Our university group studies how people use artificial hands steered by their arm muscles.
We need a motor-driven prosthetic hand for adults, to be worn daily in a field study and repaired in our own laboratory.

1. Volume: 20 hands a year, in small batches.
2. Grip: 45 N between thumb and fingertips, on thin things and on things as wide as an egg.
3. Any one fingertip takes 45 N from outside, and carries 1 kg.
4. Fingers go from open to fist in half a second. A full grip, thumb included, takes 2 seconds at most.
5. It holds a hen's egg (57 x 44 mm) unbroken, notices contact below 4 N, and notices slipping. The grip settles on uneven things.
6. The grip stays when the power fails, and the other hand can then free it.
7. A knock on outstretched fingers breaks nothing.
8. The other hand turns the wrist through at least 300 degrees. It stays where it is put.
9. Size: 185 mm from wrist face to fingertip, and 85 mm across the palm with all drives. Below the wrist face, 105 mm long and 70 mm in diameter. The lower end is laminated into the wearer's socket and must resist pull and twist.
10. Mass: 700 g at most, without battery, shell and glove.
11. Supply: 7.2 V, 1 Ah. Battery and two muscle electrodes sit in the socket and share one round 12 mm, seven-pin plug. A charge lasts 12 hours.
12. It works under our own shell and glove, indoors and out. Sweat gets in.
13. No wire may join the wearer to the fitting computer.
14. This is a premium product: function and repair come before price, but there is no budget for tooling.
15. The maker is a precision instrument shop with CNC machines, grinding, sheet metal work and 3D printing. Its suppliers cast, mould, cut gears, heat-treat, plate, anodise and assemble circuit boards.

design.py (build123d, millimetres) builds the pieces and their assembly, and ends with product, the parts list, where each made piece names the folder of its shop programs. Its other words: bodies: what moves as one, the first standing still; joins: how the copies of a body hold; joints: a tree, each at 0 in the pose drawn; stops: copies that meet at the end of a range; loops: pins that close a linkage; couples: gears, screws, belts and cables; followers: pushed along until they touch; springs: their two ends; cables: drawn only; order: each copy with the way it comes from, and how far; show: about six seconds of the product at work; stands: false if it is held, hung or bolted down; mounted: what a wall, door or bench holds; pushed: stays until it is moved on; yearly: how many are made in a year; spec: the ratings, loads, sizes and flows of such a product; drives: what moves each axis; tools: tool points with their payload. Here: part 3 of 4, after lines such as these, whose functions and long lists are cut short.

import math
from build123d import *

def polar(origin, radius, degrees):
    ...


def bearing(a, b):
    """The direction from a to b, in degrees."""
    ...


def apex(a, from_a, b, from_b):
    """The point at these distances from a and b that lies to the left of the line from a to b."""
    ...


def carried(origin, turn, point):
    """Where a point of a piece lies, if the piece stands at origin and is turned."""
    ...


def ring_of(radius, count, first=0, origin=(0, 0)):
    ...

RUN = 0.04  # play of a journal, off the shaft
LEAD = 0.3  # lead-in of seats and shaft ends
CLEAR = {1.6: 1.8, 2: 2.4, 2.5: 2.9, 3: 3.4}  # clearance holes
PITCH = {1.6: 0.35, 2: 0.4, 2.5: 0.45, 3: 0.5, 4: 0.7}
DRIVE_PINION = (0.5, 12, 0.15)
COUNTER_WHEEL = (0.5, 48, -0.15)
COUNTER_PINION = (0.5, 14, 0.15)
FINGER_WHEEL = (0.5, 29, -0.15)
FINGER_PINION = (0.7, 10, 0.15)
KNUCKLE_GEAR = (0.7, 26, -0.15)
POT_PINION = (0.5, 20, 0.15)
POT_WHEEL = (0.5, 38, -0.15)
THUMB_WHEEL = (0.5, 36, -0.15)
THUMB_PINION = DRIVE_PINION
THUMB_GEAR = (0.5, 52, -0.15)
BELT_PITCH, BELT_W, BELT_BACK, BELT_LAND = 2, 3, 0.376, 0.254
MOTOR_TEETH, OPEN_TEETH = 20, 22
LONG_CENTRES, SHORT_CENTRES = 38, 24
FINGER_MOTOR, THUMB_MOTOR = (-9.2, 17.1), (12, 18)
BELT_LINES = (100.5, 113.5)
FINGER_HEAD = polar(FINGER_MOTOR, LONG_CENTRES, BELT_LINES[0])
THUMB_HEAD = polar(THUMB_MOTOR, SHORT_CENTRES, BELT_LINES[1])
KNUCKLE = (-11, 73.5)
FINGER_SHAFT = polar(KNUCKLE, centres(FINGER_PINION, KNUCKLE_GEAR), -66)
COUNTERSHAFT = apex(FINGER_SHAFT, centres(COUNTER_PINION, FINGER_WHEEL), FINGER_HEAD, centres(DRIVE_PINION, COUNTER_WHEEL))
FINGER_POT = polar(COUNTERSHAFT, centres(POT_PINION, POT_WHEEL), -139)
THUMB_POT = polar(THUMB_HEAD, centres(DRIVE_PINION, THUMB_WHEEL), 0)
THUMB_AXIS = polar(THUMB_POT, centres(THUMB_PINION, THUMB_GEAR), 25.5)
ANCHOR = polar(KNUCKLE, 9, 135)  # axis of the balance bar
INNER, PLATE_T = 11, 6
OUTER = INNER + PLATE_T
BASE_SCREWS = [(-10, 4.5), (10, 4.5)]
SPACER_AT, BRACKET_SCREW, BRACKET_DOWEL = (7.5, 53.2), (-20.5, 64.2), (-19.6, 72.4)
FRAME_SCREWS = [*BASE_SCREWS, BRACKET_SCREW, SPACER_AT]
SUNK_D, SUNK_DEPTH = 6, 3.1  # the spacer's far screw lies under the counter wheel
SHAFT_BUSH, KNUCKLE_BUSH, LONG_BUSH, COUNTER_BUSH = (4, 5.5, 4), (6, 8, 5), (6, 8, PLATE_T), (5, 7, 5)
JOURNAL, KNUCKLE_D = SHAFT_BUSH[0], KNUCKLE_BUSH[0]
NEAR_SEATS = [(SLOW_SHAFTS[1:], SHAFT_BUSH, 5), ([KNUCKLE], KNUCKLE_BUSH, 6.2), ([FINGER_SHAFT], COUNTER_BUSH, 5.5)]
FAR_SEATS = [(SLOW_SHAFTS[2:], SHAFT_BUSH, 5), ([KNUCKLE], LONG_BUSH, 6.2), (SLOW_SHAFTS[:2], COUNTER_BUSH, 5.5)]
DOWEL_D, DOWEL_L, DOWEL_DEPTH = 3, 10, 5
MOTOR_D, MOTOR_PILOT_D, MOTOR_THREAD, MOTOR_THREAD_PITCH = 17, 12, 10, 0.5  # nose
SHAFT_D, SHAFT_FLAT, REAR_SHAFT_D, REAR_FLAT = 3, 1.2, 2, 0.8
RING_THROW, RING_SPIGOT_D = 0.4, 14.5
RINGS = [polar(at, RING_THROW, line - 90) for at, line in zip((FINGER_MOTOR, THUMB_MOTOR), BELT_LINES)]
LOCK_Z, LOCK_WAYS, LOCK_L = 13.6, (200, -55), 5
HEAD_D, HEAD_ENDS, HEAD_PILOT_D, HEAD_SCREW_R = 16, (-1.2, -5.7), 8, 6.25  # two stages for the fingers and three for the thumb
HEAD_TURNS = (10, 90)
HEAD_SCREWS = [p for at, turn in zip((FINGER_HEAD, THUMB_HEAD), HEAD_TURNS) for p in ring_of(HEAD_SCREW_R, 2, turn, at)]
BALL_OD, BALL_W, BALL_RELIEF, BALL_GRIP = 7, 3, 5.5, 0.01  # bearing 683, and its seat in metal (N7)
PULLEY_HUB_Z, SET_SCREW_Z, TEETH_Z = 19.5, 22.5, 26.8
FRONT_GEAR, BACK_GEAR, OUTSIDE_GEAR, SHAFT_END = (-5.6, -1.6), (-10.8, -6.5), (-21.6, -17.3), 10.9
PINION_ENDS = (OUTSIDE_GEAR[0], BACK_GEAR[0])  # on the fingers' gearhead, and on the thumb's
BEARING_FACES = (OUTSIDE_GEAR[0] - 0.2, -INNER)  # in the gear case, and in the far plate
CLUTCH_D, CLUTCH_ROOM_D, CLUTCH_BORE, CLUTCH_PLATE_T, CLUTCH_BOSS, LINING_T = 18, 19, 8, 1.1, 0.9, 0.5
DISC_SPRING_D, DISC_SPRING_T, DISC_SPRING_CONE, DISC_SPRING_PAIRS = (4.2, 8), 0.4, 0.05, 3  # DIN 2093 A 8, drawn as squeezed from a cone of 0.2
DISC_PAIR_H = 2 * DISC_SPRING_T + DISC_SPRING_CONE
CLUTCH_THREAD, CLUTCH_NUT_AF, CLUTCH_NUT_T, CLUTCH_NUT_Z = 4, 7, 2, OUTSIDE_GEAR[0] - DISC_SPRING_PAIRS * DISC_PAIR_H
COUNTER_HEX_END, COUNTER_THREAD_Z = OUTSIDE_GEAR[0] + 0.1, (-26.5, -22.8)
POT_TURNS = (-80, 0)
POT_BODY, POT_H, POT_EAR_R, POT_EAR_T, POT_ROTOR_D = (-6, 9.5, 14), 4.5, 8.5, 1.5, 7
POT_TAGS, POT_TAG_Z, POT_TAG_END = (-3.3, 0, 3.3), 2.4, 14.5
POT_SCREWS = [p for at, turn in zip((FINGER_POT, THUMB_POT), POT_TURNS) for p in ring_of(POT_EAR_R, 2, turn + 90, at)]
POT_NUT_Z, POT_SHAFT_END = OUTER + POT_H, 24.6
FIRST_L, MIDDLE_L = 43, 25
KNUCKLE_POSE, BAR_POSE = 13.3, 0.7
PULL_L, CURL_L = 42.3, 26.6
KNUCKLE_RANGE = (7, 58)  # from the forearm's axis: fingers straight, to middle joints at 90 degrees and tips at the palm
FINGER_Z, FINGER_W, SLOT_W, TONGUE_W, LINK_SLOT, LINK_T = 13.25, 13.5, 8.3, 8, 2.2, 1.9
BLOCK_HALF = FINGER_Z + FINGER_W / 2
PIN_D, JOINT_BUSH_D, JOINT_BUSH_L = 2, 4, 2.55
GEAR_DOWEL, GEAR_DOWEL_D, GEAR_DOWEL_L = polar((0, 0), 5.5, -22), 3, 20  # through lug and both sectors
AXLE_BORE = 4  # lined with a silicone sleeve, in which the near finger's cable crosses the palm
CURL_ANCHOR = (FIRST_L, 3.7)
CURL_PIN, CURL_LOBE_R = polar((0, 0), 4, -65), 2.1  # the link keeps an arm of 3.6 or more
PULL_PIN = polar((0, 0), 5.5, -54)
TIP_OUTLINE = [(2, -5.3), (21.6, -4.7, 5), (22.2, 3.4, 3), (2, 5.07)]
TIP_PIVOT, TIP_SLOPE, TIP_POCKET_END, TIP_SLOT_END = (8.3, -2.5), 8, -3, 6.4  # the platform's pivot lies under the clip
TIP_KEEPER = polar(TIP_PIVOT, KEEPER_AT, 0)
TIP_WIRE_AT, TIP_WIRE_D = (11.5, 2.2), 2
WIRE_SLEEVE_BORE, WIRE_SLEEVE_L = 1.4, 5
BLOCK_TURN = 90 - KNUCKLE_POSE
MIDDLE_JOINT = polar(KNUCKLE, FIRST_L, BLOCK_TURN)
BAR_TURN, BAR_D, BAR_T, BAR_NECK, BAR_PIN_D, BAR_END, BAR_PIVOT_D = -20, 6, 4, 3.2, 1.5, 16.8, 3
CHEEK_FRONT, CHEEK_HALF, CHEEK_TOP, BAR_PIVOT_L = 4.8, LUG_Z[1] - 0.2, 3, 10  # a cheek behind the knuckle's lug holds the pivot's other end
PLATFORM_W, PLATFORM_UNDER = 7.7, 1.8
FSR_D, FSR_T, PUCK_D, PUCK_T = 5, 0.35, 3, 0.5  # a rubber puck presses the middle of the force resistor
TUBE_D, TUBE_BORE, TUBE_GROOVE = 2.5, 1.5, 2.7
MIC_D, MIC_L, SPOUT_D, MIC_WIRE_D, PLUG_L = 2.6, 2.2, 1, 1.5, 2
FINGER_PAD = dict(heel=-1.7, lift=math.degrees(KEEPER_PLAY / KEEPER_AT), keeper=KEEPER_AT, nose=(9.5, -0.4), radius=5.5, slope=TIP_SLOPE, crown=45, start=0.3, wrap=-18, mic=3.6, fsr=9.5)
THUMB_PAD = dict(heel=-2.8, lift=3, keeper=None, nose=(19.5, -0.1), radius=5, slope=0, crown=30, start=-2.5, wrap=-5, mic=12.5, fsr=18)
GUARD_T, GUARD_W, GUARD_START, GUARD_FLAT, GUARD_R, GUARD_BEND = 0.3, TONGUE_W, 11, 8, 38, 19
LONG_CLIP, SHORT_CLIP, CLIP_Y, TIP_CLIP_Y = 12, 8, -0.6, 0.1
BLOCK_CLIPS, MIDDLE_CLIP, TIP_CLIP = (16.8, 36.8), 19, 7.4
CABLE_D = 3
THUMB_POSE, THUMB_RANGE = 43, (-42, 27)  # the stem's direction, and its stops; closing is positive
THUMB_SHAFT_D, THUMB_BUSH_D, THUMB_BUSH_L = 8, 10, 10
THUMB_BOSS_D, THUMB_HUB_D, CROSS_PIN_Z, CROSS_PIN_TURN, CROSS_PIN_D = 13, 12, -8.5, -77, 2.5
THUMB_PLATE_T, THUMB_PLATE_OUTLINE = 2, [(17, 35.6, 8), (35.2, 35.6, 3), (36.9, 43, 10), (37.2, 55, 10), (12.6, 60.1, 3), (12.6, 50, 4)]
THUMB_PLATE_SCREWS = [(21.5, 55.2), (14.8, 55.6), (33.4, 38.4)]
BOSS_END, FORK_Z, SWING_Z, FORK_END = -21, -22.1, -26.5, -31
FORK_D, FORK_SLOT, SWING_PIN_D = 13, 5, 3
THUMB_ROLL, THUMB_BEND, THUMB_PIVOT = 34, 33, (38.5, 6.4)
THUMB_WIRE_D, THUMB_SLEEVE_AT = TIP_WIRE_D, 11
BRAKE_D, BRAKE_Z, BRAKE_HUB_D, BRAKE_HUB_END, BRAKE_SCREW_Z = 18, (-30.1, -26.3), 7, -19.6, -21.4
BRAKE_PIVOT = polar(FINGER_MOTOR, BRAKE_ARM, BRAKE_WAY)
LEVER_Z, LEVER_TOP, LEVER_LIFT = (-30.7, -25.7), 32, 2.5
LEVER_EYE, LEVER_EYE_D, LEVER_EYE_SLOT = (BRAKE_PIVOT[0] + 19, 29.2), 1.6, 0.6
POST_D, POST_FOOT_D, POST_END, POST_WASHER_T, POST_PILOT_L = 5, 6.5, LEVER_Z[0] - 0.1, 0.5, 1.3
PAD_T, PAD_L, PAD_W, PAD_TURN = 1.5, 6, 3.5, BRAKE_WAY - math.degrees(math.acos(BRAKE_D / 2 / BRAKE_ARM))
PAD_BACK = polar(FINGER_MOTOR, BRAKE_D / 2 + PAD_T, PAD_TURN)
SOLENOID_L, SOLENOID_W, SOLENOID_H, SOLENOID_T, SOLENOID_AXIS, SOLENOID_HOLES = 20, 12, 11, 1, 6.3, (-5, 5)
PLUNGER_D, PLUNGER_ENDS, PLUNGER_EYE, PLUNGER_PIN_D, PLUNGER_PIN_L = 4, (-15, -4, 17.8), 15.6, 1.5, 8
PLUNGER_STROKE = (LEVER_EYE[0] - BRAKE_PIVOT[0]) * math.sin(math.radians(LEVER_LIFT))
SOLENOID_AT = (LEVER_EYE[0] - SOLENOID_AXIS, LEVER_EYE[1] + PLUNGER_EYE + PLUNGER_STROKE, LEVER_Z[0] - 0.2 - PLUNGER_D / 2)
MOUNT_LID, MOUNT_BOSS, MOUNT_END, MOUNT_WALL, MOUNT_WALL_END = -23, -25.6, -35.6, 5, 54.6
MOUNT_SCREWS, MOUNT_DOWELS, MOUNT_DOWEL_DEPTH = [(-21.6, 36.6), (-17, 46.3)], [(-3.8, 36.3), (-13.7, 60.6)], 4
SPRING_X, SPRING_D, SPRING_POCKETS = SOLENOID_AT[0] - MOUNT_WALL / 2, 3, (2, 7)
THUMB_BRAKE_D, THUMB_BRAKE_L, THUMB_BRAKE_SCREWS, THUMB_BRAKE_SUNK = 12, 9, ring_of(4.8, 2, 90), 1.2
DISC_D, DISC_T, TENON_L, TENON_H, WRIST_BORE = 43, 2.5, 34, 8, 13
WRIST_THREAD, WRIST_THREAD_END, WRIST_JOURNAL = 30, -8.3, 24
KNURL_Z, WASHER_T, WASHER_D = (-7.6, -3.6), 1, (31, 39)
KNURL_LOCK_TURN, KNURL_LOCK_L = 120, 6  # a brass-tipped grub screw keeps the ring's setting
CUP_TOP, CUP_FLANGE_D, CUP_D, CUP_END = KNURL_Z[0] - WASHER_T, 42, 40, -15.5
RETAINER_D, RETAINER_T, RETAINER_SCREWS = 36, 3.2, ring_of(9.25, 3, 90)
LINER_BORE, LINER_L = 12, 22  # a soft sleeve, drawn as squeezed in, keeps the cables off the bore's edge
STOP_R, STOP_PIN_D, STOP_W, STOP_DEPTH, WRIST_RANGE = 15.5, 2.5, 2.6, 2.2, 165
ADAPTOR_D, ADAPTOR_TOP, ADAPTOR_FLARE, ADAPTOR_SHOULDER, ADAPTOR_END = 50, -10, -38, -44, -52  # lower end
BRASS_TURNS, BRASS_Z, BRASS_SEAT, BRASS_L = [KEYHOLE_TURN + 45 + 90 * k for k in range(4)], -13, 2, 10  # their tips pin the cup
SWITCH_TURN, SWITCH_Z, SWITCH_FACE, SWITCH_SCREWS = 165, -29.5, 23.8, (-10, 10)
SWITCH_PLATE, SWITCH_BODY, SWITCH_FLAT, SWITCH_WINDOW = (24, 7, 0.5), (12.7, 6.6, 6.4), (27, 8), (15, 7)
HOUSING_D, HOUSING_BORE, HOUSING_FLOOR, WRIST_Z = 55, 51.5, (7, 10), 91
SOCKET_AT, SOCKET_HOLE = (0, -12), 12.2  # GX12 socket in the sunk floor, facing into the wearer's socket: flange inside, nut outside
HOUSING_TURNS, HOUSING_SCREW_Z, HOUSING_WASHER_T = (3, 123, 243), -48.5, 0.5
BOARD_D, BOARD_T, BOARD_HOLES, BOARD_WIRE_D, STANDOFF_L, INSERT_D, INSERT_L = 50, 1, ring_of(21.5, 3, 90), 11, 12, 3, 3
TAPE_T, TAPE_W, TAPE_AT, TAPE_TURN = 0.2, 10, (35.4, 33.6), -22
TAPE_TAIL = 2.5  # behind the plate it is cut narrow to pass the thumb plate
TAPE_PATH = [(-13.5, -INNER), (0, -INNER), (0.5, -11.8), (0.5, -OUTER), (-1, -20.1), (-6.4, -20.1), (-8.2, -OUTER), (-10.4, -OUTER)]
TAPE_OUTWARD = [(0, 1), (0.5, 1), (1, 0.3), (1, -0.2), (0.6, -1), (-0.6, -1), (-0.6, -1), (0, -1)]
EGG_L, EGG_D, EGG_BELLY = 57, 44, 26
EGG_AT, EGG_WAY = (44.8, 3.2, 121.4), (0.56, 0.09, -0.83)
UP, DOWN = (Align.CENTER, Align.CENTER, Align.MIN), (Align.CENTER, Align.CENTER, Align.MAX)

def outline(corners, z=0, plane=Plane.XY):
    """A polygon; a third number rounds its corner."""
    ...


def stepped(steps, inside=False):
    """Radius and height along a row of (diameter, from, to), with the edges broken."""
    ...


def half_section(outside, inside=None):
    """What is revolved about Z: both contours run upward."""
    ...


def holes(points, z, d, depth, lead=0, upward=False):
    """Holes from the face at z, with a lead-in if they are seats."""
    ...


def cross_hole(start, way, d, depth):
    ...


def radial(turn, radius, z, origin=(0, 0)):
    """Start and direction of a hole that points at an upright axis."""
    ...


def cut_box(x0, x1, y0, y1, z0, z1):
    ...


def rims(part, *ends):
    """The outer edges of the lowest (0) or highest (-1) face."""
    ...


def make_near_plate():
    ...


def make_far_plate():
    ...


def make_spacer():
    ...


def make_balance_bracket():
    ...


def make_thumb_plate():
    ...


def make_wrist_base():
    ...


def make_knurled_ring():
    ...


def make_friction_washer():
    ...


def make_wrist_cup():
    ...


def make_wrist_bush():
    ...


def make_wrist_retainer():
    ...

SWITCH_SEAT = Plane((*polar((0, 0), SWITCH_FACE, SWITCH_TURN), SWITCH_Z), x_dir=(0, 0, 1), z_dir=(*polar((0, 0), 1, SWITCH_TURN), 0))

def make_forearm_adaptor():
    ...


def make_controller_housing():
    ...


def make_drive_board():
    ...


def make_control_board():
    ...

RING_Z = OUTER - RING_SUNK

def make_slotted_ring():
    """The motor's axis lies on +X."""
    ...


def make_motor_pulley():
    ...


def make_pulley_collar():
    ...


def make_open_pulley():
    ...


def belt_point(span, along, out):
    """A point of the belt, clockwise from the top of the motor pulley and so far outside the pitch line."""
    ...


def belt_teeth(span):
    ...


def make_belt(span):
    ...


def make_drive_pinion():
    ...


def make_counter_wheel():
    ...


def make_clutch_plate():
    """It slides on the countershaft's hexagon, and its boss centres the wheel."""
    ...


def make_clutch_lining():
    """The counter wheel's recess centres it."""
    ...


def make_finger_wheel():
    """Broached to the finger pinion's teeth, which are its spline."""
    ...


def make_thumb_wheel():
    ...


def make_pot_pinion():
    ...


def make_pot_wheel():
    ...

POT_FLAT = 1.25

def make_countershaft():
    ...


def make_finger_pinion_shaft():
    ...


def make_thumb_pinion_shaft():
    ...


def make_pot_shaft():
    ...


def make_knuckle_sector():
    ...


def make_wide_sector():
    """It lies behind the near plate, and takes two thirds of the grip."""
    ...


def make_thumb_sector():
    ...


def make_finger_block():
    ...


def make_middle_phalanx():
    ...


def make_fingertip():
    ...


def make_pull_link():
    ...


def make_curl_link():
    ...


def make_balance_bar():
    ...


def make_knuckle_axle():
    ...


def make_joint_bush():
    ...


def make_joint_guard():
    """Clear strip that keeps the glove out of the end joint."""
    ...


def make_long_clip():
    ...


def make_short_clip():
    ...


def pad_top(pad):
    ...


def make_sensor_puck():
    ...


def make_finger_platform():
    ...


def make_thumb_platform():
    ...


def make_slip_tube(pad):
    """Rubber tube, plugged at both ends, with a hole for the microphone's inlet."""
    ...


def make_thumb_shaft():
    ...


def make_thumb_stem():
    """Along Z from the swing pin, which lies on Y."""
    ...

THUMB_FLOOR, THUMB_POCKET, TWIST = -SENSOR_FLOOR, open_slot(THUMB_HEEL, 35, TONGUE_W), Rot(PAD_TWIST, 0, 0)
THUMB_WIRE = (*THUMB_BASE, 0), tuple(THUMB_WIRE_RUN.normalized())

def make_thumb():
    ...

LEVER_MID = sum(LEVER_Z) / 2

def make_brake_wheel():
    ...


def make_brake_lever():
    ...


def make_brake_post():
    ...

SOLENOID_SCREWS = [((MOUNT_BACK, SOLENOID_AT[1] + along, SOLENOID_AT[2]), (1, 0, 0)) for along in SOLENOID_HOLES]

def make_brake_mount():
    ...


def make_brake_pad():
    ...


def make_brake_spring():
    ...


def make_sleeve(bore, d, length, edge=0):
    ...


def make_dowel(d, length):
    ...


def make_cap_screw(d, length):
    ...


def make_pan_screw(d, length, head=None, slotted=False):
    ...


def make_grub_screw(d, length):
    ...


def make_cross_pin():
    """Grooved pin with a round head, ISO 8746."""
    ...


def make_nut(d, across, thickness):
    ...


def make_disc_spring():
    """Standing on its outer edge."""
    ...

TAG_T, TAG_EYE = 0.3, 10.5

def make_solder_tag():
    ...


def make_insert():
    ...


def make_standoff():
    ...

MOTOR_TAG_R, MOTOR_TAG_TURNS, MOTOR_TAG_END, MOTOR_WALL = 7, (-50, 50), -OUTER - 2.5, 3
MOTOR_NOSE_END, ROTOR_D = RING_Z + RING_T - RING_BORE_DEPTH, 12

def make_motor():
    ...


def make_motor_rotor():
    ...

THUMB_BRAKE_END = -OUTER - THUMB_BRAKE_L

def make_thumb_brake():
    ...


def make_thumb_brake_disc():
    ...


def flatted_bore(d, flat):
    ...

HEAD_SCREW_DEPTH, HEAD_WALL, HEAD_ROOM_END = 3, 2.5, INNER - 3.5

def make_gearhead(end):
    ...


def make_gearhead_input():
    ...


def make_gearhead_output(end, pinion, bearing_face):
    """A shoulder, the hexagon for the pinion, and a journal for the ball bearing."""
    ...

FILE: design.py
def make_potentiometer():
    back, front, wide = POT_BODY
    with BuildPart() as pot:
        extrude(outline([(back, -wide / 2, 1), (front, -wide / 2, 0.5), (front, wide / 2, 0.5), (back, wide / 2, 1)]), amount=POT_H)
        with BuildSketch():
            SlotCenterToCenter(2 * POT_EAR_R, 4.4, rotation=90)
        extrude(amount=POT_EAR_T)
        holes(ring_of(POT_EAR_R, 2, 90), POT_EAR_T, CLEAR[1.6], POT_EAR_T)
        holes(ring_of(POT_EAR_R, 2, 90), POT_H, 3.8, POT_H - POT_EAR_T)
        holes([(0, 0)], POT_H, POT_ROTOR_D + 0.1, POT_H - 0.8)
        holes([(0, 0)], POT_H, JOURNAL + 0.4, POT_H)
        cut_box(5, 7.5, -5.5, 5.5, POT_H - 0.6, POT_H)
        for y in (-5.8, 4.6):
            cut_box(-3.8, -1.2, y, y + 1.2, POT_H - 1.5, POT_H)
        with BuildSketch(Plane.XY.offset(POT_H)):
            with Locations((3.4, -4.2), (3.4, 4.2)):
                SlotOverall(2.6, 1.3, rotation=90)
        extrude(amount=-0.5, mode=Mode.SUBTRACT)
        with Locations(*[Plane((front, y, POT_TAG_Z), z_dir=(1, 0, 0)) for y in POT_TAGS]):
            Cylinder(0.55, POT_TAG_END - front - 1.5, align=UP)
    return pot.part


def make_pot_rotor():
    with BuildPart() as rotor:
        revolve(half_section([(JOURNAL / 2, 0), (JOURNAL / 2, 0.9), (POT_ROTOR_D / 2, 0.9), (POT_ROTOR_D / 2, POT_H)]), Axis.Z)
        extrude(flatted_bore(SHAFT_D, POT_FLAT), amount=POT_H, mode=Mode.SUBTRACT)
    return rotor.part


def make_microphone():
    with BuildPart() as mic:
        Cylinder(MIC_D / 2, MIC_L, align=DOWN)
        Cylinder(SPOUT_D / 2, 0.7, align=UP)
    return mic.part


def make_solenoid_frame():
    with BuildPart() as frame:
        Box(SOLENOID_L, SOLENOID_W, SOLENOID_H, align=UP)
        cut_box(SOLENOID_T - SOLENOID_L / 2, SOLENOID_L / 2 - SOLENOID_T, -9, 9, SOLENOID_T, SOLENOID_H)
        holes([(x, 0) for x in SOLENOID_HOLES], SOLENOID_T, 2, SOLENOID_T)
        with Locations(Plane((-SOLENOID_L / 2, 0, SOLENOID_AXIS), z_dir=(1, 0, 0))):
            Cylinder(PLUNGER_D / 2, SOLENOID_L / 2 + PLUNGER_ENDS[1], align=UP)
        cross_hole((-SOLENOID_L / 2, 0, SOLENOID_AXIS), (1, 0, 0), PLUNGER_PIN_D + 0.2, SOLENOID_L)
        cross_hole((0, 0, SOLENOID_AXIS), (1, 0, 0), PLUNGER_D + 0.2, SOLENOID_L)
    return frame.part


def make_solenoid_coil():
    inside, across = SOLENOID_L - 2 * SOLENOID_T, 2 * (SOLENOID_H - SOLENOID_AXIS)
    with BuildPart() as coil:
        with Locations(Plane((0, 0, SOLENOID_AXIS), x_dir=(0, 0, 1), z_dir=(1, 0, 0))):
            Cylinder(across / 2 - 0.4, inside)
            with Locations((0, 0, 0.5 - inside / 2), (0, 0, inside / 2 - 0.5)):
                Box(across, SOLENOID_W - 0.5, 1)
            Cylinder(PLUNGER_D / 2 + 0.1, inside, mode=Mode.SUBTRACT)
    return coil.part


def make_solenoid_plunger():
    """Drawn in, on its own axis."""
    tip, core, end = PLUNGER_ENDS
    with BuildPart() as plunger:
        with Locations(Plane((core, 0, 0), z_dir=(1, 0, 0))):
            Cylinder(PLUNGER_D / 2, end - core, align=UP)
            Cylinder(PLUNGER_PIN_D / 2, core - tip, align=DOWN)
        cut_box(end - 4, end, -0.6, 0.6, -PLUNGER_D, PLUNGER_D)
        cross_hole((PLUNGER_EYE, -PLUNGER_D, 0), (0, 1, 0), PLUNGER_PIN_D, 2 * PLUNGER_D)
    return plunger.part


SOCKET_THREAD, SOCKET_FRONT, SOCKET_CUPS, SOCKET_PIN_R = 12, 9.5, -10, 2.7


def make_supply_socket():
    """GX12 socket: two pins for the battery, and five for the electrodes' 5 V, their signals, their own ground and their screen."""
    with BuildPart() as socket:
        revolve(half_section(stepped([(SOCKET_THREAD, -6.5, -2), (15, -2, 0), (SOCKET_THREAD, 0, SOCKET_FRONT)])), Axis.Z)
        holes([(0, 0)], SOCKET_FRONT, 9.6, SOCKET_FRONT - 1)
        with Locations(*[(*p, SOCKET_CUPS) for p in [(0, 0), *ring_of(SOCKET_PIN_R, 6)]]):
            Cylinder(0.4, 17.5, align=UP)
    return socket.part


FUSE_D, FUSE_L, FUSE_LEAD, FUSE_Z = 2.4, 7, 1.5, SOCKET_CUPS + 1


def make_fuse():
    """From the end of one lead."""
    with BuildPart() as fuse:
        Cylinder(0.3, FUSE_L + 2 * FUSE_LEAD, align=UP)
        with Locations((0, 0, FUSE_LEAD)):
            Cylinder(FUSE_D / 2, FUSE_L, align=UP)
    return fuse.part


SLIDER_W, SLIDER_TRAVEL, SLIDER_H, SLIDER_DEPTH = 3.5, 3, 4, 3
SWITCH_LUGS, SWITCH_LUG_L, BOOT_T, BOOT_GRIP, BOOT_STRETCH = (-1.6, 1.6), 3, 0.5, 1.9, 0.2


def make_power_switch():
    """The slider runs on X."""
    slot = (SLIDER_W + SLIDER_TRAVEL) / 2
    with BuildPart() as switch:
        Box(*SWITCH_PLATE, align=UP)
        Box(*SWITCH_BODY, align=DOWN)
        holes([(x, 0) for x in SWITCH_SCREWS], SWITCH_PLATE[2], CLEAR[2], SWITCH_PLATE[2])
        cut_box(-slot, slot, -SLIDER_W / 2 - RUN, SLIDER_W / 2 + RUN, 0, 1)
        cut_box(-slot - 2, slot + 2, -SLIDER_W / 2 - RUN, SLIDER_W / 2 + RUN, -SLIDER_DEPTH - RUN, 0)
        with Locations(*[(0, y, -SWITCH_BODY[2]) for y in SWITCH_LUGS]):
            Box(2, 0.5, SWITCH_LUG_L, align=DOWN)
    return switch.part


def make_switch_slider():
    with BuildPart() as slider:
        Box(SLIDER_W, SLIDER_W, SLIDER_H, align=UP)
        fillet(rims(slider, -1), 0.6)
        Box(SLIDER_W, SLIDER_W, SLIDER_DEPTH, align=DOWN)
        with Locations((0, 0, -RUN)):
            Box(SLIDER_W + 3, SLIDER_W, SLIDER_DEPTH - RUN, align=DOWN)
    return slider.part


def make_switch_boot():
    """Drawn unstretched; the leads leave by its lower end."""
    length, width, depth = SWITCH_BODY
    floor = -depth - SWITCH_LUG_L - 0.4
    with BuildPart() as boot:
        with Locations((0, 0, floor - BOOT_T)):
            Box(length + 2 * BOOT_T, width + 2 * BOOT_T, BOOT_GRIP - depth - floor + BOOT_T, align=UP)
        fillet(rims(boot, 0), 2 * BOOT_T)
        cut_box(BOOT_STRETCH - length / 2, length / 2 - BOOT_STRETCH, BOOT_STRETCH - width / 2, width / 2 - BOOT_STRETCH, floor, 0)
        cut_box(-length, 0, -2.6, 2.6, floor + 0.6, -depth - 0.8)
    return boot.part


def make_tape():
    """Round the far plate's edge, which lies on Y; X points away from the palm."""
    with BuildPart() as tape:
        with BuildSketch(Plane.XZ):
            Polygon(*TAPE_PATH, *[(x + TAPE_T * dx, z + TAPE_T * dz) for (x, z), (dx, dz) in zip(TAPE_PATH, TAPE_OUTWARD)][::-1], align=None)
        extrude(amount=TAPE_W / 2, both=True)
        cut_box(-20, 5, TAPE_TAIL - TAPE_W / 2, TAPE_W, -30, 0.5 - OUTER)
    return tape.part


def make_egg():
    """About the middle of its length, the pointed end up."""
    belly = (0, EGG_BELLY - EGG_L / 2)
    with BuildPart() as egg:
        with BuildSketch(Plane.XZ):
            with BuildLine():
                EllipticalCenterArc(belly, EGG_D / 2, EGG_BELLY, start_angle=-90, arc_size=90)
                EllipticalCenterArc(belly, EGG_D / 2, EGG_L - EGG_BELLY, start_angle=0, arc_size=90)
                Line((0, -EGG_L / 2), (0, EGG_L / 2))
            make_face()
        revolve(axis=Axis.Z)
    return egg.part


# ---------------------------------------------------------------- Places

WRIST = Pos(0, 0, WRIST_Z)
FLIP = Rot(180, 0, 0)
SIDES = (FINGER_Z, -FINGER_Z)  # the near finger, then the far one
MOTORS, HEADS, POTS, SPANS = (FINGER_MOTOR, THUMB_MOTOR), (FINGER_HEAD, THUMB_HEAD), (FINGER_POT, THUMB_POT), (LONG_CENTRES, SHORT_CENTRES)


def side(at=(0, 0), turn=0, z=0):
    """A place in the hand's side view."""
    return WRIST * Rot(90, 0, 0) * Pos(*at, z) * Rot(0, 0, turn)


def spot(place, *point):
    return list((place * Pos(*point)).position)


def way_of(place, *direction):
    return list((place * Pos(*direction)).position - place.position)


def facing(start, way):
    """For a screw that goes into the hole with this start and direction."""
    return Plane(start, z_dir=-Vector(way)).location


def meshed(at, turn, gear, other_at, other):
    """How the other gear must stand for its teeth to fall between this one's."""
    line = bearing(at, other_at)
    return line + 180 + 180 / other[1] - (turn - line) * gear[1] / other[1]


def pulley_turns(motor, head, span):
    """Both pulleys with their grooves on the belt's teeth and their grub screws facing out."""
    line, turns = bearing(motor, head), []
    for centre, count, along, wanted in (((0, 0), MOTOR_TEETH, belt_teeth(span) - 3.5, 270), ((span, 0), OPEN_TEETH, span // BELT_PITCH + 3.5, 110)):
        groove, step = line + bearing(centre, belt_point(span, along * BELT_PITCH, 0)), 360 / count
        turns.append(groove + round((wanted - groove) / step) * step)
    return turns

def finger_pose(z):
    """Follows the two links of the finger at z: where their pins lie, and how the phalanges stand."""
    ball = polar(ANCHOR, -z * math.sin(math.radians(BAR_POSE)), BAR_TURN + 90)
    pull = apex(MIDDLE_JOINT, math.hypot(*PULL_PIN), ball, PULL_L)
    middle = bearing(MIDDLE_JOINT, pull) - bearing((0, 0), PULL_PIN)
    end = polar(MIDDLE_JOINT, MIDDLE_L, middle)
    curl = apex(end, math.hypot(*CURL_PIN), CURL_FROM, CURL_L)
    return ball, pull, end, curl, side(MIDDLE_JOINT, middle, z), side(end, bearing(end, curl) - bearing((0, 0), CURL_PIN), z)


CURL_FROM = carried(KNUCKLE, BLOCK_TURN, CURL_ANCHOR)
BALLS, PULLS, ENDS, CURLS, MIDDLES, TIPS = zip(*map(finger_pose, SIDES))
FINGER_SHAFT_TURN = meshed(KNUCKLE, BLOCK_TURN, KNUCKLE_GEAR, FINGER_SHAFT, FINGER_PINION)
COUNTER_TURN = meshed(FINGER_SHAFT, FINGER_SHAFT_TURN, FINGER_WHEEL, COUNTERSHAFT, COUNTER_PINION)
OUTPUT_TURNS = (meshed(COUNTERSHAFT, COUNTER_TURN, COUNTER_WHEEL, FINGER_HEAD, DRIVE_PINION), meshed(THUMB_POT, 0, THUMB_WHEEL, THUMB_HEAD, DRIVE_PINION))
POT_WHEEL_TURN = meshed(COUNTERSHAFT, COUNTER_TURN, POT_PINION, FINGER_POT, POT_WHEEL)
# At the middle of each range the flat of the potentiometer's shaft faces the terminals: the fingers use 145 and the thumb 299 of its 340 degrees
FINGER_POT_RATIO = KNUCKLE_GEAR[1] / FINGER_PINION[1] * FINGER_WHEEL[1] / COUNTER_PINION[1] * POT_PINION[1] / POT_WHEEL[1]
POT_SHAFT_TURN = POT_TURNS[0] - FINGER_POT_RATIO * (sum(KNUCKLE_RANGE) / 2 - KNUCKLE_POSE)
THUMB_SHAFT_TURN = min([meshed(THUMB_AXIS, THUMB_POSE, THUMB_GEAR, THUMB_POT, THUMB_PINION) + k * 360 / THUMB_PINION[1] for k in range(THUMB_PINION[1])],
                       key=lambda turn: math.dist(polar((0, 0), 1, turn), polar((0, 0), 1, POT_TURNS[1] + THUMB_GEAR[1] / THUMB_PINION[1] * sum(THUMB_RANGE) / 2)))
ROTOR_TURNS, INPUT_TURNS = zip(*map(pulley_turns, MOTORS, HEADS, SPANS))
ROTORS, INPUTS, OUTPUTS = [[*map(side, ats, turns)] for ats, turns in ((MOTORS, ROTOR_TURNS), (HEADS, INPUT_TURNS), (HEADS, OUTPUT_TURNS))]
POT_SHAFTS = [side(FINGER_POT, POT_SHAFT_TURN), side(THUMB_POT, THUMB_SHAFT_TURN)]
POT_CASES = [side(at, turn, OUTER) for at, turn in zip(POTS, POT_TURNS)]
PALM, BLOCK = side(), side(KNUCKLE, BLOCK_TURN)
THUMB_HUB = side(THUMB_AXIS, THUMB_POSE)
STEM_PLACE = THUMB_HUB * Pos(0, 0, SWING_Z) * Rot(0, 90, 0)
THUMB = THUMB_HUB * Pos(0, 0, SWING_Z) * Rot(THUMB_ROLL, 0, 0) * Pos(*THUMB_PIVOT) * Rot(0, 0, THUMB_BEND)
THUMB_TIP = THUMB * TWIST
PADS = [*[(tip * Pos(*TIP_PIVOT) * FLIP, FINGER_PAD) for tip in TIPS], (THUMB_TIP, THUMB_PAD)]
RESISTORS = [place * Rot(0, 0, -pad["slope"]) * Pos(pad["fsr"], -PLATFORM_UNDER) * Rot(90, 0, 0) for place, pad in PADS]
CONTROL_BOARD = WRIST * Pos(0, 0, ADAPTOR_END) * Rot(0, 180, 0)
DRIVE_BOARD = CONTROL_BOARD * Pos(0, 0, BOARD_T + STANDOFF_L)
BAR = side(ANCHOR, BAR_TURN)
KNEES = (MIDDLE_JOINT, MIDDLE_JOINT)
EGG = WRIST * Plane(EGG_AT, z_dir=EGG_WAY).location
TAPE = side(TAPE_AT, TAPE_TURN)
SOCKET, SWITCH = Pos(*SOCKET_AT, HOUSING_FLOOR[1]) * FLIP, WRIST * SWITCH_SEAT.location
FUSE = SOCKET * Pos(SOCKET_PIN_R + 0.4, 0, FUSE_Z) * Rot(0, 90, 0)
EARTH_TAG = side(BASE_SCREWS[1], 180, -OUTER - TAG_T)
COUNTER = side(COUNTERSHAFT, COUNTER_TURN)
CLUTCH_PLATES = [COUNTER * Pos(0, 0, OUTSIDE_GEAR[1]) * FLIP, COUNTER * Pos(0, 0, OUTSIDE_GEAR[0])]
# The disc springs are nested in pairs, and the pairs face each other
DISC_SPRINGS = [CLUTCH_PLATES[1] * FLIP * Pos(0, 0, (k + k % 2) * DISC_PAIR_H) * Rot(180 * (k % 2), 0, 0) * Pos(0, 0, z)
                for k in range(DISC_SPRING_PAIRS) for z in (0, DISC_SPRING_T)[::1 - 2 * (k % 2)]]
SOLENOID = PALM * Plane(SOLENOID_AT, x_dir=(0, -1, 0), z_dir=(1, 0, 0)).location
HOUSING_WASHERS = [WRIST * facing(*radial(turn, HOUSING_D / 2, HOUSING_SCREW_Z)) for turn in HOUSING_TURNS]
FACES = (Rot(0, 0, 0), FLIP)  # toward the belts, and away from them
FRAME_SCREW_SEATS = [*[side(p, 0, OUTER) for p in FRAME_SCREWS], *[side(p, 0, -OUTER - lift) * FLIP for p, lift in zip(FRAME_SCREWS, (0, TAG_T, 0))]]
WIRE_SLEEVES = [*[tip * Pos(*TIP_WIRE_AT) * face * Pos(0, 0, FINGER_W / 2 - WIRE_SLEEVE_L) for tip, face in zip(TIPS, FACES)],
                THUMB * Plane(THUMB_WIRE[0], z_dir=THUMB_WIRE[1]).offset(THUMB_SLEEVE_AT).location]
TIP_BACK = bearing(TIP_OUTLINE[2], TIP_OUTLINE[3])
GUARD_AT = polar(TIP_OUTLINE[3], TIP_OUTLINE[3][0] - GUARD_START, TIP_BACK)


def outer_side(place, z, x, y, half):
    """For a clip on the outer side of the finger at z."""
    return place * Pos(x, y, math.copysign(half, z)) * Rot(0, 0, 90) * FACES[z < 0]


if __name__ == "__main__":
    frame_screw, head_screw, set_screw = make_cap_screw(3, 12), make_cap_screw(2, 8), make_grub_screw(2.5, 5)
    shaft_bush, pinion_bush = make_sleeve(*SHAFT_BUSH, 0.2), make_sleeve(*COUNTER_BUSH, 0.2)
    motor, rotor, ring, motor_pulley, collar, open_pulley = make_motor(), make_motor_rotor(), make_slotted_ring(), make_motor_pulley(), make_pulley_collar(), make_open_pulley()
    head_input, pinion, clutch_plate, disc_spring = make_gearhead_input(), make_drive_pinion(), make_clutch_plate(), make_disc_spring()
    pot, pot_rotor, middle, tip, bush = make_potentiometer(), make_pot_rotor(), make_middle_phalanx(), make_fingertip(), make_joint_bush()
    short_pin, link_pin, long_pin = make_dowel(PIN_D, 5), make_dowel(PIN_D, 8), make_dowel(PIN_D, 12)
    pull_link, curl_link, platform, tube = make_pull_link(), make_curl_link(), make_finger_platform(), make_slip_tube(FINGER_PAD)
    long_clip, short_clip, guard = make_long_clip(), make_short_clip(), make_joint_guard()
    assembly = Compound(children=[
        WRIST * make_forearm_adaptor(),  # Forearm adaptor-1
        WRIST * make_wrist_cup(),  # Wrist cup-1
        WRIST * make_wrist_bush(),  # Wrist bush-1
        *[WRIST * facing(*radial(turn, CUP_D / 2 - BRASS_SEAT + BRASS_L, BRASS_Z)) * make_pan_screw(3, BRASS_L, (5.6, 2.2), True) for turn in BRASS_TURNS],  # Brass screw
        make_controller_housing(),  # Controller housing-1
        *[place * make_sleeve(2.7, 6, HOUSING_WASHER_T) for place in HOUSING_WASHERS],  # Housing washer
        *[place * Pos(0, 0, HOUSING_WASHER_T) * make_pan_screw(2.5, 8) for place in HOUSING_WASHERS],  # Housing screw
        *[CONTROL_BOARD * Pos(*p) * make_insert() for p in BOARD_HOLES],  # Board insert
        CONTROL_BOARD * make_control_board(),  # Control board-1
        *[CONTROL_BOARD * Pos(*p, BOARD_T) * make_standoff() for p in BOARD_HOLES],  # Long standoff
        DRIVE_BOARD * make_drive_board(),  # Drive board-1
        *[DRIVE_BOARD * Pos(*p, BOARD_T) * make_pan_screw(2, 4) for p in BOARD_HOLES],  # Board screw
        SOCKET * make_supply_socket(),  # Supply socket-1
        SOCKET * Pos(0, 0, HOUSING_FLOOR[1] - HOUSING_FLOOR[0]) * make_nut(SOCKET_THREAD, 14, 2),  # Socket nut-1
        FUSE * make_fuse(),  # Battery fuse-1
        SWITCH * make_power_switch(),  # Power switch-1
        SWITCH * Pos(SLIDER_TRAVEL / 2, 0, 0) * make_switch_slider(),  # Switch slider-1
        SWITCH * make_switch_boot(),  # Switch boot-1
        *[SWITCH * Pos(x, 0, SWITCH_PLATE[2]) * make_pan_screw(2, 5) for x in SWITCH_SCREWS],  # Switch screw
        WRIST * make_wrist_base(),  # Wrist base-1
        WRIST * make_knurled_ring(),  # Knurled ring-1
        WRIST * facing(*radial(KNURL_LOCK_TURN, WRIST_THREAD / 2 + KNURL_LOCK_L, sum(KNURL_Z) / 2)) * make_grub_screw(2.5, KNURL_LOCK_L),  # Ring lock screw-1
        WRIST * Pos(0, 0, CUP_TOP) * make_friction_washer(),  # Friction washer-1
        WRIST * make_wrist_retainer(),  # Wrist retainer-1
        *[WRIST * Pos(*p, CUP_END - RETAINER_T) * FLIP * make_cap_screw(2.5, 8) for p in RETAINER_SCREWS],  # Retainer screw
        WRIST * Pos(STOP_R, 0, CUP_END - RETAINER_T) * make_dowel(STOP_PIN_D, 5),  # Wrist stop pin-1
        WRIST * Pos(0, 0, CUP_END - RETAINER_T) * make_sleeve(LINER_BORE, WRIST_BORE, LINER_L),  # Wrist liner-1
        PALM * make_near_plate(),  # Near plate-1
        PALM * make_far_plate(),  # Far plate-1
        side(SPACER_AT) * make_spacer(),  # Spacer-1
        PALM * make_balance_bracket(),  # Balance bracket-1
        *[side(BRACKET_DOWEL) * face * Pos(0, 0, INNER + DOWEL_DEPTH - DOWEL_L) * make_dowel(DOWEL_D, DOWEL_L) for face in FACES],  # Bracket dowel
        *[place * frame_screw for place in FRAME_SCREW_SEATS],  # Frame screw
        EARTH_TAG * make_solder_tag(),  # Earth tag-1
        side(SPACER_AT, 0, SUNK_DEPTH - OUTER) * FLIP * make_cap_screw(3, 10),  # Spacer screw-1
        *[side(p) * face * Pos(0, 0, INNER) * shaft_bush for face, seats in zip(FACES, (NEAR_SEATS, FAR_SEATS)) for p in seats[0][0]],  # Shaft bush
        side(KNUCKLE, 0, INNER) * make_sleeve(*KNUCKLE_BUSH, 0.2),  # Knuckle bush-1
        side(KNUCKLE, 0, -INNER) * FLIP * make_sleeve(*LONG_BUSH, 0.2),  # Long bush-1
        *[side(p) * face * Pos(0, 0, INNER) * pinion_bush for face, seats in zip(FACES, (NEAR_SEATS, FAR_SEATS)) for p in seats[2][0]],  # Pinion bush
        *[side(at, 0, z - BALL_W) * make_sleeve(4.6, BALL_OD, BALL_W, LEAD) for at, z in zip(HEADS, BEARING_FACES)],  # Bearing outer ring
        *[side(at, 0, z - BALL_W) * make_sleeve(SHAFT_D, 4.3, BALL_W) for at, z in zip(HEADS, BEARING_FACES)],  # Bearing inner ring
        *[side(at) * motor for at in MOTORS],  # Motor
        *[place * rotor for place in ROTORS],  # Motor rotor
        *[side(at, line + 90) * ring for at, line in zip(RINGS, BELT_LINES)],  # Slotted ring
        *[PALM * facing(*radial(way, (RING_SPIGOT_D - RUN) / 2 + LOCK_L, LOCK_Z, at)) * make_grub_screw(2.5, LOCK_L) for at, way in zip(RINGS, LOCK_WAYS)],  # Motor lock screw
        *[place * motor_pulley for place in ROTORS],  # Motor pulley
        ROTORS[0] * collar,  # Finger pulley collar-1
        ROTORS[1] * collar,  # Thumb pulley collar-1
        *[place * facing(*radial(0, SHAFT_FLAT + 5, SET_SCREW_Z)) * set_screw for place in ROTORS],  # Collar grub screw
        side(FINGER_MOTOR, bearing(FINGER_MOTOR, FINGER_HEAD)) * make_belt(LONG_CENTRES),  # Long belt-1
        side(THUMB_MOTOR, bearing(THUMB_MOTOR, THUMB_HEAD)) * make_belt(SHORT_CENTRES),  # Short belt-1
        *[place * open_pulley for place in INPUTS],  # Open pulley
        *[place * facing(*radial(0, SHAFT_FLAT + 3, SET_SCREW_Z)) * make_grub_screw(2.5, 3) for place in INPUTS],  # Pulley grub screw
        side(FINGER_HEAD, HEAD_TURNS[0]) * make_gearhead(HEAD_ENDS[0]),  # Finger gearhead-1
        INPUTS[0] * head_input,  # Finger gearhead input-1
        OUTPUTS[0] * make_gearhead_output(HEAD_ENDS[0], PINION_ENDS[0], BEARING_FACES[0]),  # Finger gearhead output-1
        side(THUMB_HEAD, HEAD_TURNS[1]) * make_gearhead(HEAD_ENDS[1]),  # Thumb gearhead-1
        INPUTS[1] * head_input,  # Thumb gearhead input-1
        OUTPUTS[1] * make_gearhead_output(HEAD_ENDS[1], PINION_ENDS[1], BEARING_FACES[1]),  # Thumb gearhead output-1
        *[side(p, 0, OUTER) * head_screw for p in HEAD_SCREWS],  # Gearhead screw
        *[place * Pos(0, 0, z) * pinion for place, z in zip(OUTPUTS, PINION_ENDS)],  # Drive pinion
        COUNTER * make_countershaft(),  # Countershaft-1
        COUNTER * make_pot_pinion(),  # Pot pinion-1
        COUNTER * make_counter_wheel(),  # Counter wheel-1
        *[place * clutch_plate for place in CLUTCH_PLATES],  # Clutch plate
        *[place * Pos(0, 0, CLUTCH_PLATE_T) * make_clutch_lining() for place in CLUTCH_PLATES],  # Clutch lining
        *[place * disc_spring for place in DISC_SPRINGS],  # Disc spring
        COUNTER * Pos(0, 0, CLUTCH_NUT_Z) * FLIP * make_nut(CLUTCH_THREAD, CLUTCH_NUT_AF, CLUTCH_NUT_T),  # Clutch nut-1
        side(FINGER_SHAFT, FINGER_SHAFT_TURN) * make_finger_pinion_shaft(),  # Finger pinion shaft-1
        side(FINGER_SHAFT, FINGER_SHAFT_TURN) * make_finger_wheel(),  # Finger wheel-1
        POT_SHAFTS[0] * make_pot_shaft(),  # Pot shaft-1
        POT_SHAFTS[1] * make_thumb_pinion_shaft(),  # Thumb pinion shaft-1
        side(FINGER_POT, POT_WHEEL_TURN) * make_pot_wheel(),  # Pot wheel-1
        side(THUMB_POT) * make_thumb_wheel(),  # Large wheel-1
        *[place * pot for place in POT_CASES],  # Potentiometer
        *[place * Pos(0, 0, OUTER) * pot_rotor for place in POT_SHAFTS],  # Potentiometer rotor
        *[place * Pos(0, 0, POT_NUT_Z) * make_nut(2.5, 5, 2) for place in POT_SHAFTS],  # Pot nut
        *[side(p, 20, OUTER + POT_EAR_T) * make_pan_screw(1.6, 6) for p in POT_SCREWS],  # Pot screw
        *[place * Pos(POT_TAG_END - 4, y, POT_TAG_Z) * Rot(0, 90, 0) * make_sleeve(1, 2.6, 4, 0.4) for place in POT_CASES for y in POT_TAGS],  # Terminal sleeve
        ROTORS[0] * make_brake_wheel(),  # Brake wheel-1
        ROTORS[0] * facing(*radial(0, REAR_FLAT + 2.5, BRAKE_SCREW_Z)) * make_grub_screw(1.6, 2.5),  # Brake grub screw-1
        PALM * make_brake_lever(),  # Brake lever-1
        side(PAD_BACK, PAD_TURN + 180, LEVER_MID) * Rot(0, 90, 0) * make_brake_pad(),  # Brake pad-1
        side(BRAKE_PIVOT) * make_brake_post(),  # Brake post-1
        side(BRAKE_PIVOT, 0, POST_END) * FLIP * make_sleeve(3.2, 7, POST_WASHER_T),  # Post washer-1
        side(BRAKE_PIVOT, 0, POST_END - POST_WASHER_T) * FLIP * make_cap_screw(3, 20),  # Post screw-1
        PALM * make_brake_mount(),  # Brake mount-1
        *[side(p, 0, MOUNT_DOWEL_DEPTH - OUTER) * FLIP * link_pin for p in MOUNT_DOWELS],  # Mount dowel
        *[side(p, 0, MOUNT_LID) * FLIP * make_cap_screw(2.5, 10) for p in MOUNT_SCREWS],  # Mount screw
        side((SPRING_X, LEVER_TOP - SPRING_POCKETS[0]), 90, LEVER_MID) * Rot(0, 90, 0) * make_brake_spring(),  # Brake spring-1
        SOLENOID * make_solenoid_frame(),  # Solenoid frame-1
        SOLENOID * make_solenoid_coil(),  # Solenoid coil-1
        SOLENOID * Pos(PLUNGER_STROKE, 0, SOLENOID_AXIS) * make_solenoid_plunger(),  # Solenoid plunger-1
        side(LEVER_EYE, 0, SOLENOID_AT[2] - PLUNGER_D / 2) * make_dowel(PLUNGER_PIN_D, PLUNGER_PIN_L),  # Plunger pin-1
        *[PALM * facing(*hole) * make_cap_screw(2, 6) for hole in SOLENOID_SCREWS],  # Solenoid screw
        side(THUMB_MOTOR) * make_thumb_brake(),  # Thumb brake-1
        ROTORS[1] * make_thumb_brake_disc(),  # Thumb brake disc-1
        *[side(THUMB_MOTOR) * Pos(*p, THUMB_BRAKE_END + THUMB_BRAKE_SUNK) * FLIP * make_pan_screw(1.6, 10) for p in THUMB_BRAKE_SCREWS],  # Thumb brake screw
        BLOCK * make_finger_block(),  # Finger block-1
        BLOCK * make_knuckle_sector(),  # Knuckle sector-1
        BLOCK * make_wide_sector(),  # Wide sector-1
        BLOCK * Pos(*GEAR_DOWEL, -GEAR_DOWEL_L / 2) * make_dowel(GEAR_DOWEL_D, GEAR_DOWEL_L),  # Sector dowel-1
        BLOCK * make_knuckle_axle(),  # Knuckle axle-1
        BLOCK * Pos(0, 0, -OUTER) * make_sleeve(CABLE_D, AXLE_BORE, 2 * OUTER),  # Knuckle sleeve-1
        BAR * Rot(BAR_POSE, 0, 0) * make_balance_bar(),  # Balance bar-1
        BAR * Pos(CHEEK_FRONT - BAR_PIVOT_L, 0) * Rot(0, 90, 0) * make_dowel(BAR_PIVOT_D, BAR_PIVOT_L),  # Balance pivot-1
        *[side(ball, bearing(ball, pull), z) * pull_link for ball, pull, z in zip(BALLS, PULLS, SIDES)],  # Pull link
        *[side(CURL_FROM, bearing(CURL_FROM, curl), z) * curl_link for curl, z in zip(CURLS, SIDES)],  # Curl link
        *[place * middle for place in MIDDLES],  # Middle phalanx
        *[place * tip for place in TIPS],  # Fingertip
        *[place * make_sleeve(WIRE_SLEEVE_BORE, TIP_WIRE_D, WIRE_SLEEVE_L) for place in WIRE_SLEEVES],  # Wire sleeve
        *[side(at, 0, z) * face * Pos(0, 0, lift) * bush for ats, lift in ((KNEES, SLOT_W / 2), (ENDS, SLOT_W / 2), (PULLS, TONGUE_W / 2 - JOINT_BUSH_L)) for at, z in zip(ats, SIDES) for face in FACES],  # Joint bush
        *[side(at, 0, z) * face * Pos(0, 0, LINK_SLOT / 2 + 0.2) * short_pin for ats in (KNEES, ENDS) for at, z in zip(ats, SIDES) for face in FACES],  # Joint pin
        *[side(at, 0, z - TONGUE_W / 2) * link_pin for ats in (PULLS, CURLS) for at, z in zip(ats, SIDES)],  # Link pin
        *[side(CURL_FROM, 0, z - 6) * long_pin for z in SIDES],  # Curl anchor pin
        *[place * Pos(0, 0, -6) * long_pin for place, _ in PADS],  # Platform pin
        *[place * Pos(*TIP_KEEPER, -6) * long_pin for place in TIPS],  # Keeper pin
        *[place * platform for place, _ in PADS[:2]],  # Finger platform
        *[place * tube for place, _ in PADS[:2]],  # Finger slip tube
        THUMB_TIP * make_thumb_platform(),  # Thumb platform-1
        THUMB_TIP * make_slip_tube(THUMB_PAD),  # Thumb slip tube-1
        *[place * Pos(pad["mic"], pad_top(pad) - TUBE_D / 2) * Rot(-90, 0, 0) * make_microphone() for place, pad in PADS],  # Microphone
        *[place * make_sensor_puck() for place in RESISTORS],  # Sensor puck
        *[place * Pos(0, 0, PUCK_T) * make_sleeve(0, FSR_D, FSR_T) for place in RESISTORS],  # Force resistor
        *[place * Pos(*GUARD_AT) * Rot(0, 0, TIP_BACK) * Rot(90, 0, 0) * guard for place in TIPS],  # Joint guard
        *[outer_side(BLOCK, z, x, CLIP_Y, BLOCK_HALF) * long_clip for z in SIDES for x in BLOCK_CLIPS],  # Long clip
        *[outer_side(place, z, x, y, FINGER_W / 2) * short_clip for places, x, y in ((MIDDLES, MIDDLE_CLIP, CLIP_Y), (TIPS, TIP_CLIP, TIP_CLIP_Y)) for place, z in zip(places, SIDES)],  # Short clip
        PALM * make_thumb_plate(),  # Thumb plate-1
        *[side(p, 0, -OUTER - THUMB_PLATE_T) * FLIP * make_cap_screw(2.5, 8) for p in THUMB_PLATE_SCREWS],  # Thumb plate screw
        side(THUMB_AXIS, 0, -INNER - THUMB_BUSH_L) * make_sleeve(THUMB_SHAFT_D, THUMB_BUSH_D, THUMB_BUSH_L, 0.2),  # Thumb bush-1
        THUMB_HUB * make_thumb_shaft(),  # Thumb shaft-1
        THUMB_HUB * make_thumb_sector(),  # Thumb sector-1
        THUMB_HUB * facing(*radial(CROSS_PIN_TURN, THUMB_HUB_D / 2, CROSS_PIN_Z)) * make_cross_pin(),  # Thumb cross pin-1
        STEM_PLACE * make_thumb_stem(),  # Thumb stem-1
        STEM_PLACE * Pos(0, 6, 0) * Rot(90, 0, 0) * make_dowel(SWING_PIN_D, 12),  # Swing pin-1
        THUMB * make_thumb(),  # Thumb-1
        TAPE * make_tape(),  # Tape-1
        EGG * make_egg(),  # Egg-1
    ])

# ---------------------------------------------------------------- Product


def made(material, finish, folder=None, **more):
    return dict(material=material, finish=finish, folder=folder, **more)


def bought(name, material=None, finish=None, grams=None, **more):
    return {key: value for key, value in dict(bought=name, material=material, finish=finish, grams=grams, **more).items() if value}


def thread(d, start, end, male=False, pitch=None):
    return {"male": male, "d": d, "pitch": pitch or PITCH[d], "from": list(start), "to": list(end)}


def hard_pin(d, length):
    return bought(f"hardened dowel pin {d} m6 x {length}, steel, ISO 8734", "hardened steel, 60 HRC", "ground steel", round(0.0062 * d**2 * length, 2))


def lined_bush(bore, d, length, grams):
    return bought(f"wrapped composite bush {bore} x {d} x {length}", "mild steel strip with sintered bronze and PTFE lining", "tin-plated steel", grams)


def gearhead_parts(drive, stages, ratio, case_grams, output_grams):
    name = f"planetary gearbox 16 mm with input shaft and hexagon output, {stages} stages, {ratio}:1, 0.3 N m, 0.45 N m peak"
    return {f"{drive} gearhead": bought(name, "steel C45", "steel", case_grams, threads=[thread(2, (*p, INNER), (*p, INNER - HEAD_SCREW_DEPTH)) for p in ring_of(HEAD_SCREW_R, 2)]),
            f"{drive} gearhead input": bought(name, "steel C45", "steel", 2), f"{drive} gearhead output": bought(name, "steel C45", "steel", output_grams)}


def copies(piece, *numbers):
    return [f"{piece}-{n}" for n in numbers]


def first(piece, count):
    return copies(piece, *range(1, count + 1))


ACETAL, ALLOY, HARD_ALLOY, GEAR_STEEL, TOUGH_STEEL = "acetal (POM)", "aluminium 6061-T6", "aluminium 7075-T6", "case-hardening steel 16MnCr5", "alloy steel 42CrMo4"
CREAM, WHITE = "#e4d6bf plastic", "#f6f3ea plastic"
MOTOR_NAME = "coreless DC motor 17 x 28, double shaft, 7.2 V 4 W, 10200 rpm, 5.7 mNm, stall 15 mNm 2.25 A"

THUMB_BRAKE_NAME = "spring-applied miniature brake 12 x 9, 7.2 V 1 W, 4 mNm"
POT_NAME = "hollow-shaft potentiometer 15 mm, 10k linear, 340 degrees, without end stops"
SOLENOID_NAME = "pull or push solenoid 6 V, 3 W, frame 20 x 12 x 11, stroke 4, without spring"
SWITCH_NAME = "miniature slide switch with mounting plate and solder lugs, on-off, 4 A 28 V"

PIECES = {
    "Forearm adaptor": made(ACETAL, WHITE),
    "Controller housing": made(ACETAL, WHITE),
    "Wrist cup": made(HARD_ALLOY, "aluminium"),
    "Wrist bush": made("phosphor bronze", "bronze"),
    "Wrist base": made(ALLOY, "aluminium", threads=[thread(WRIST_THREAD, (0, 0, WRIST_THREAD_END), (0, 0, -DISC_T - 2), True, 1)]),
    "Knurled ring": made(ALLOY, "#cdb8ae anodised aluminium", threads=[thread(WRIST_THREAD, (0, 0, KNURL_Z[0]), (0, 0, KNURL_Z[1]), pitch=1)]),
    "Friction washer": made("rubber NBR", "black rubber"),
    "Wrist retainer": made("brass C360", "brass"),
    "Drive board": made("FR4", "green"),
    "Control board": made("FR4", "green"),
    "Near plate": made(ACETAL, CREAM),
    "Far plate": made(ACETAL, CREAM),
    "Spacer": made(ALLOY, "aluminium"),
    "Balance bracket": made(HARD_ALLOY, "anodised aluminium"),
    "Slotted ring": made("stainless steel 303", "stainless steel"),
    "Motor pulley": made(ALLOY, "aluminium"),
    "Finger pulley collar": made("phosphor bronze", "#332a22 bronze", "pulley_collar"),
    "Thumb pulley collar": made("phosphor bronze", "bronze", "pulley_collar"),
    "Open pulley": made(ALLOY, "aluminium"),
    "Drive pinion": made(GEAR_STEEL, "blackened steel"),
    "Counter wheel": made(GEAR_STEEL, "blackened steel"),
    "Countershaft": made(GEAR_STEEL, "steel", threads=[thread(CLUTCH_THREAD, *[(0, 0, z) for z in COUNTER_THREAD_Z], True)]),
    "Clutch plate": made(TOUGH_STEEL, "blackened steel"),
    "Clutch lining": made("phenolic laminate", "brown plastic"),
    "Pot pinion": made("brass C360", "brass"),
    "Pot wheel": made(ALLOY, "aluminium"),
    "Finger pinion shaft": made(GEAR_STEEL, "steel"),
    "Finger wheel": made(GEAR_STEEL, "blackened steel"),
    "Pot shaft": made(GEAR_STEEL, "steel"),
    "Thumb pinion shaft": made(GEAR_STEEL, "steel"),
    "Large wheel": made(GEAR_STEEL, "blackened steel"),
    "Brake wheel": made(HARD_ALLOY, "aluminium"),
    "Brake lever": made(HARD_ALLOY, "aluminium"),
    "Brake pad": made("rubber NBR", "black rubber"),
    "Brake post": made("phosphor bronze", "bronze"),
    "Brake mount": made(ALLOY, "black anodised aluminium"),
    "Brake spring": made("spring steel", "steel"),
    "Finger block": made(HARD_ALLOY, "anodised aluminium"),
    "Knuckle sector": made(GEAR_STEEL, "steel"),
    "Wide sector": made(GEAR_STEEL, "steel"),
    "Knuckle axle": made(TOUGH_STEEL, "blackened steel"),
    "Balance bar": made(TOUGH_STEEL, "steel"),
    "Pull link": made("nickel silver", "nickel"),
    "Curl link": made("stainless steel 304", "stainless steel"),
    "Middle phalanx": made(HARD_ALLOY, "anodised aluminium"),
    "Fingertip": made(HARD_ALLOY, "anodised aluminium"),
    "Joint bush": made("phosphor bronze", "bronze"),
    "Finger platform": made("ABS", "black plastic"),
    "Thumb platform": made("ABS", "black plastic"),
    "Sensor puck": made("rubber NBR", "black rubber"),
    "Joint guard": made("PET", "clear", flexible=True),
    "Long clip": made("brass C260", "brass"),
    "Short clip": made("brass C260", "brass"),
    "Thumb plate": made(HARD_ALLOY, "black anodised aluminium"),
    "Thumb shaft": made(TOUGH_STEEL, "blackened steel"),
    "Thumb sector": made(GEAR_STEEL, "steel"),
    "Thumb stem": made(TOUGH_STEEL, "blackened steel"),
    "Thumb": made(ALLOY, "aluminium"),
    "Brass screw": bought("slotted round head screw M3 x 10, brass", "brass C360", "brass", 0.8, threads=[thread(3, (0, 0, 0), (0, 0, -BRASS_L), True)]),
    "Housing screw": bought("ISO7045 M2.5x8"),
    "Housing washer": bought("ISO7089 M2.5"),
    "Board insert": bought("INSERT M2x3"),
    "Long standoff": bought(f"male-female hexagon standoff M2 x {STANDOFF_L} + 4, 4 across flats, brass", "brass C360", "brass", 1.3,
                            threads=[thread(2, (0, 0, 0), (0, 0, -4), True), thread(2, (0, 0, STANDOFF_L), (0, 0, STANDOFF_L - 3.5))]),
    "Board screw": bought("ISO7045 M2x4"),
    "Supply socket": bought("GX aviation connector, 12 mm panel socket, 7 pins, 125 V, 3 A", "zinc alloy, nickel plated", "nickel", 6.3,
                            threads=[thread(SOCKET_THREAD, (0, 0, 0), (0, 0, SOCKET_FRONT), True, 1)]),
    "Socket nut": bought("panel nut M12 x 1, 14 across flats", "brass, nickel plated", "nickel", 1, threads=[thread(SOCKET_THREAD, (0, 0, 0), (0, 0, 2), pitch=1)]),
    "Battery fuse": bought("axial subminiature fuse 2.4 x 7, 4 A fast, 125 V, insulated body", "ceramic", "green plastic", 0.2),
    "Power switch": bought(SWITCH_NAME, "PA6", "stainless steel", 2),
    "Switch slider": bought(SWITCH_NAME, "PA6", "black plastic", 0.2),
    "Switch boot": bought("insulating boot for the terminals of a miniature slide switch", "silicone", "black rubber", 0.2),
    "Switch screw": bought("ISO7045 M2x5"),
    "Earth tag": bought("solder tag M3, straight", "brass, tinned", "tin-plated brass", 0.1),
    "Ring lock screw": bought("set screw with brass tip M2.5 x 6, socket 1.3", "alloy steel", "blackened steel", 0.2, threads=[thread(2.5, (0, 0, 0), (0, 0, -KNURL_LOCK_L), True)]),
    "Retainer screw": bought("ISO4762 M2.5x8"),
    "Wrist stop pin": bought("ISO2338 2.5x5"),
    "Wrist liner": bought(f"silicone sleeve {LINER_BORE} x {LINER_L}", "silicone", "black rubber", 0.5),
    "Bracket dowel": hard_pin(DOWEL_D, DOWEL_L),
    "Frame screw": bought("ISO4762 M3x12", finish="stainless steel"),
    "Spacer screw": bought("ISO4762 M3x10", finish="stainless steel"),
    "Shaft bush": lined_bush(*SHAFT_BUSH, 0.34),
    "Knuckle bush": lined_bush(*KNUCKLE_BUSH, 0.83),
    "Long bush": lined_bush(*LONG_BUSH, 0.99),
    "Pinion bush": lined_bush(*COUNTER_BUSH, 0.71),
    "Thumb bush": lined_bush(THUMB_SHAFT_D, THUMB_BUSH_D, THUMB_BUSH_L, 2.12),
    "Bearing outer ring": bought("BEARING 683"),
    "Bearing inner ring": bought("BEARING 683"),
    "Motor": bought(MOTOR_NAME, "mild steel S235", "zinc steel", 22, threads=[thread(MOTOR_THREAD, (0, 0, RING_Z - 0.2), (0, 0, MOTOR_NOSE_END), True, MOTOR_THREAD_PITCH),
                                                                              *[thread(1.6, (*p, -OUTER), (*p, MOTOR_WALL - OUTER)) for p in THUMB_BRAKE_SCREWS]]),
    "Motor rotor": bought(MOTOR_NAME, "steel C45", "steel", 6),
    "Motor lock screw": bought("ISO4026 M2.5x5"),
    "Collar grub screw": bought("ISO4026 M2.5x5"),
    "Pulley grub screw": bought("ISO4026 M2.5x3"),
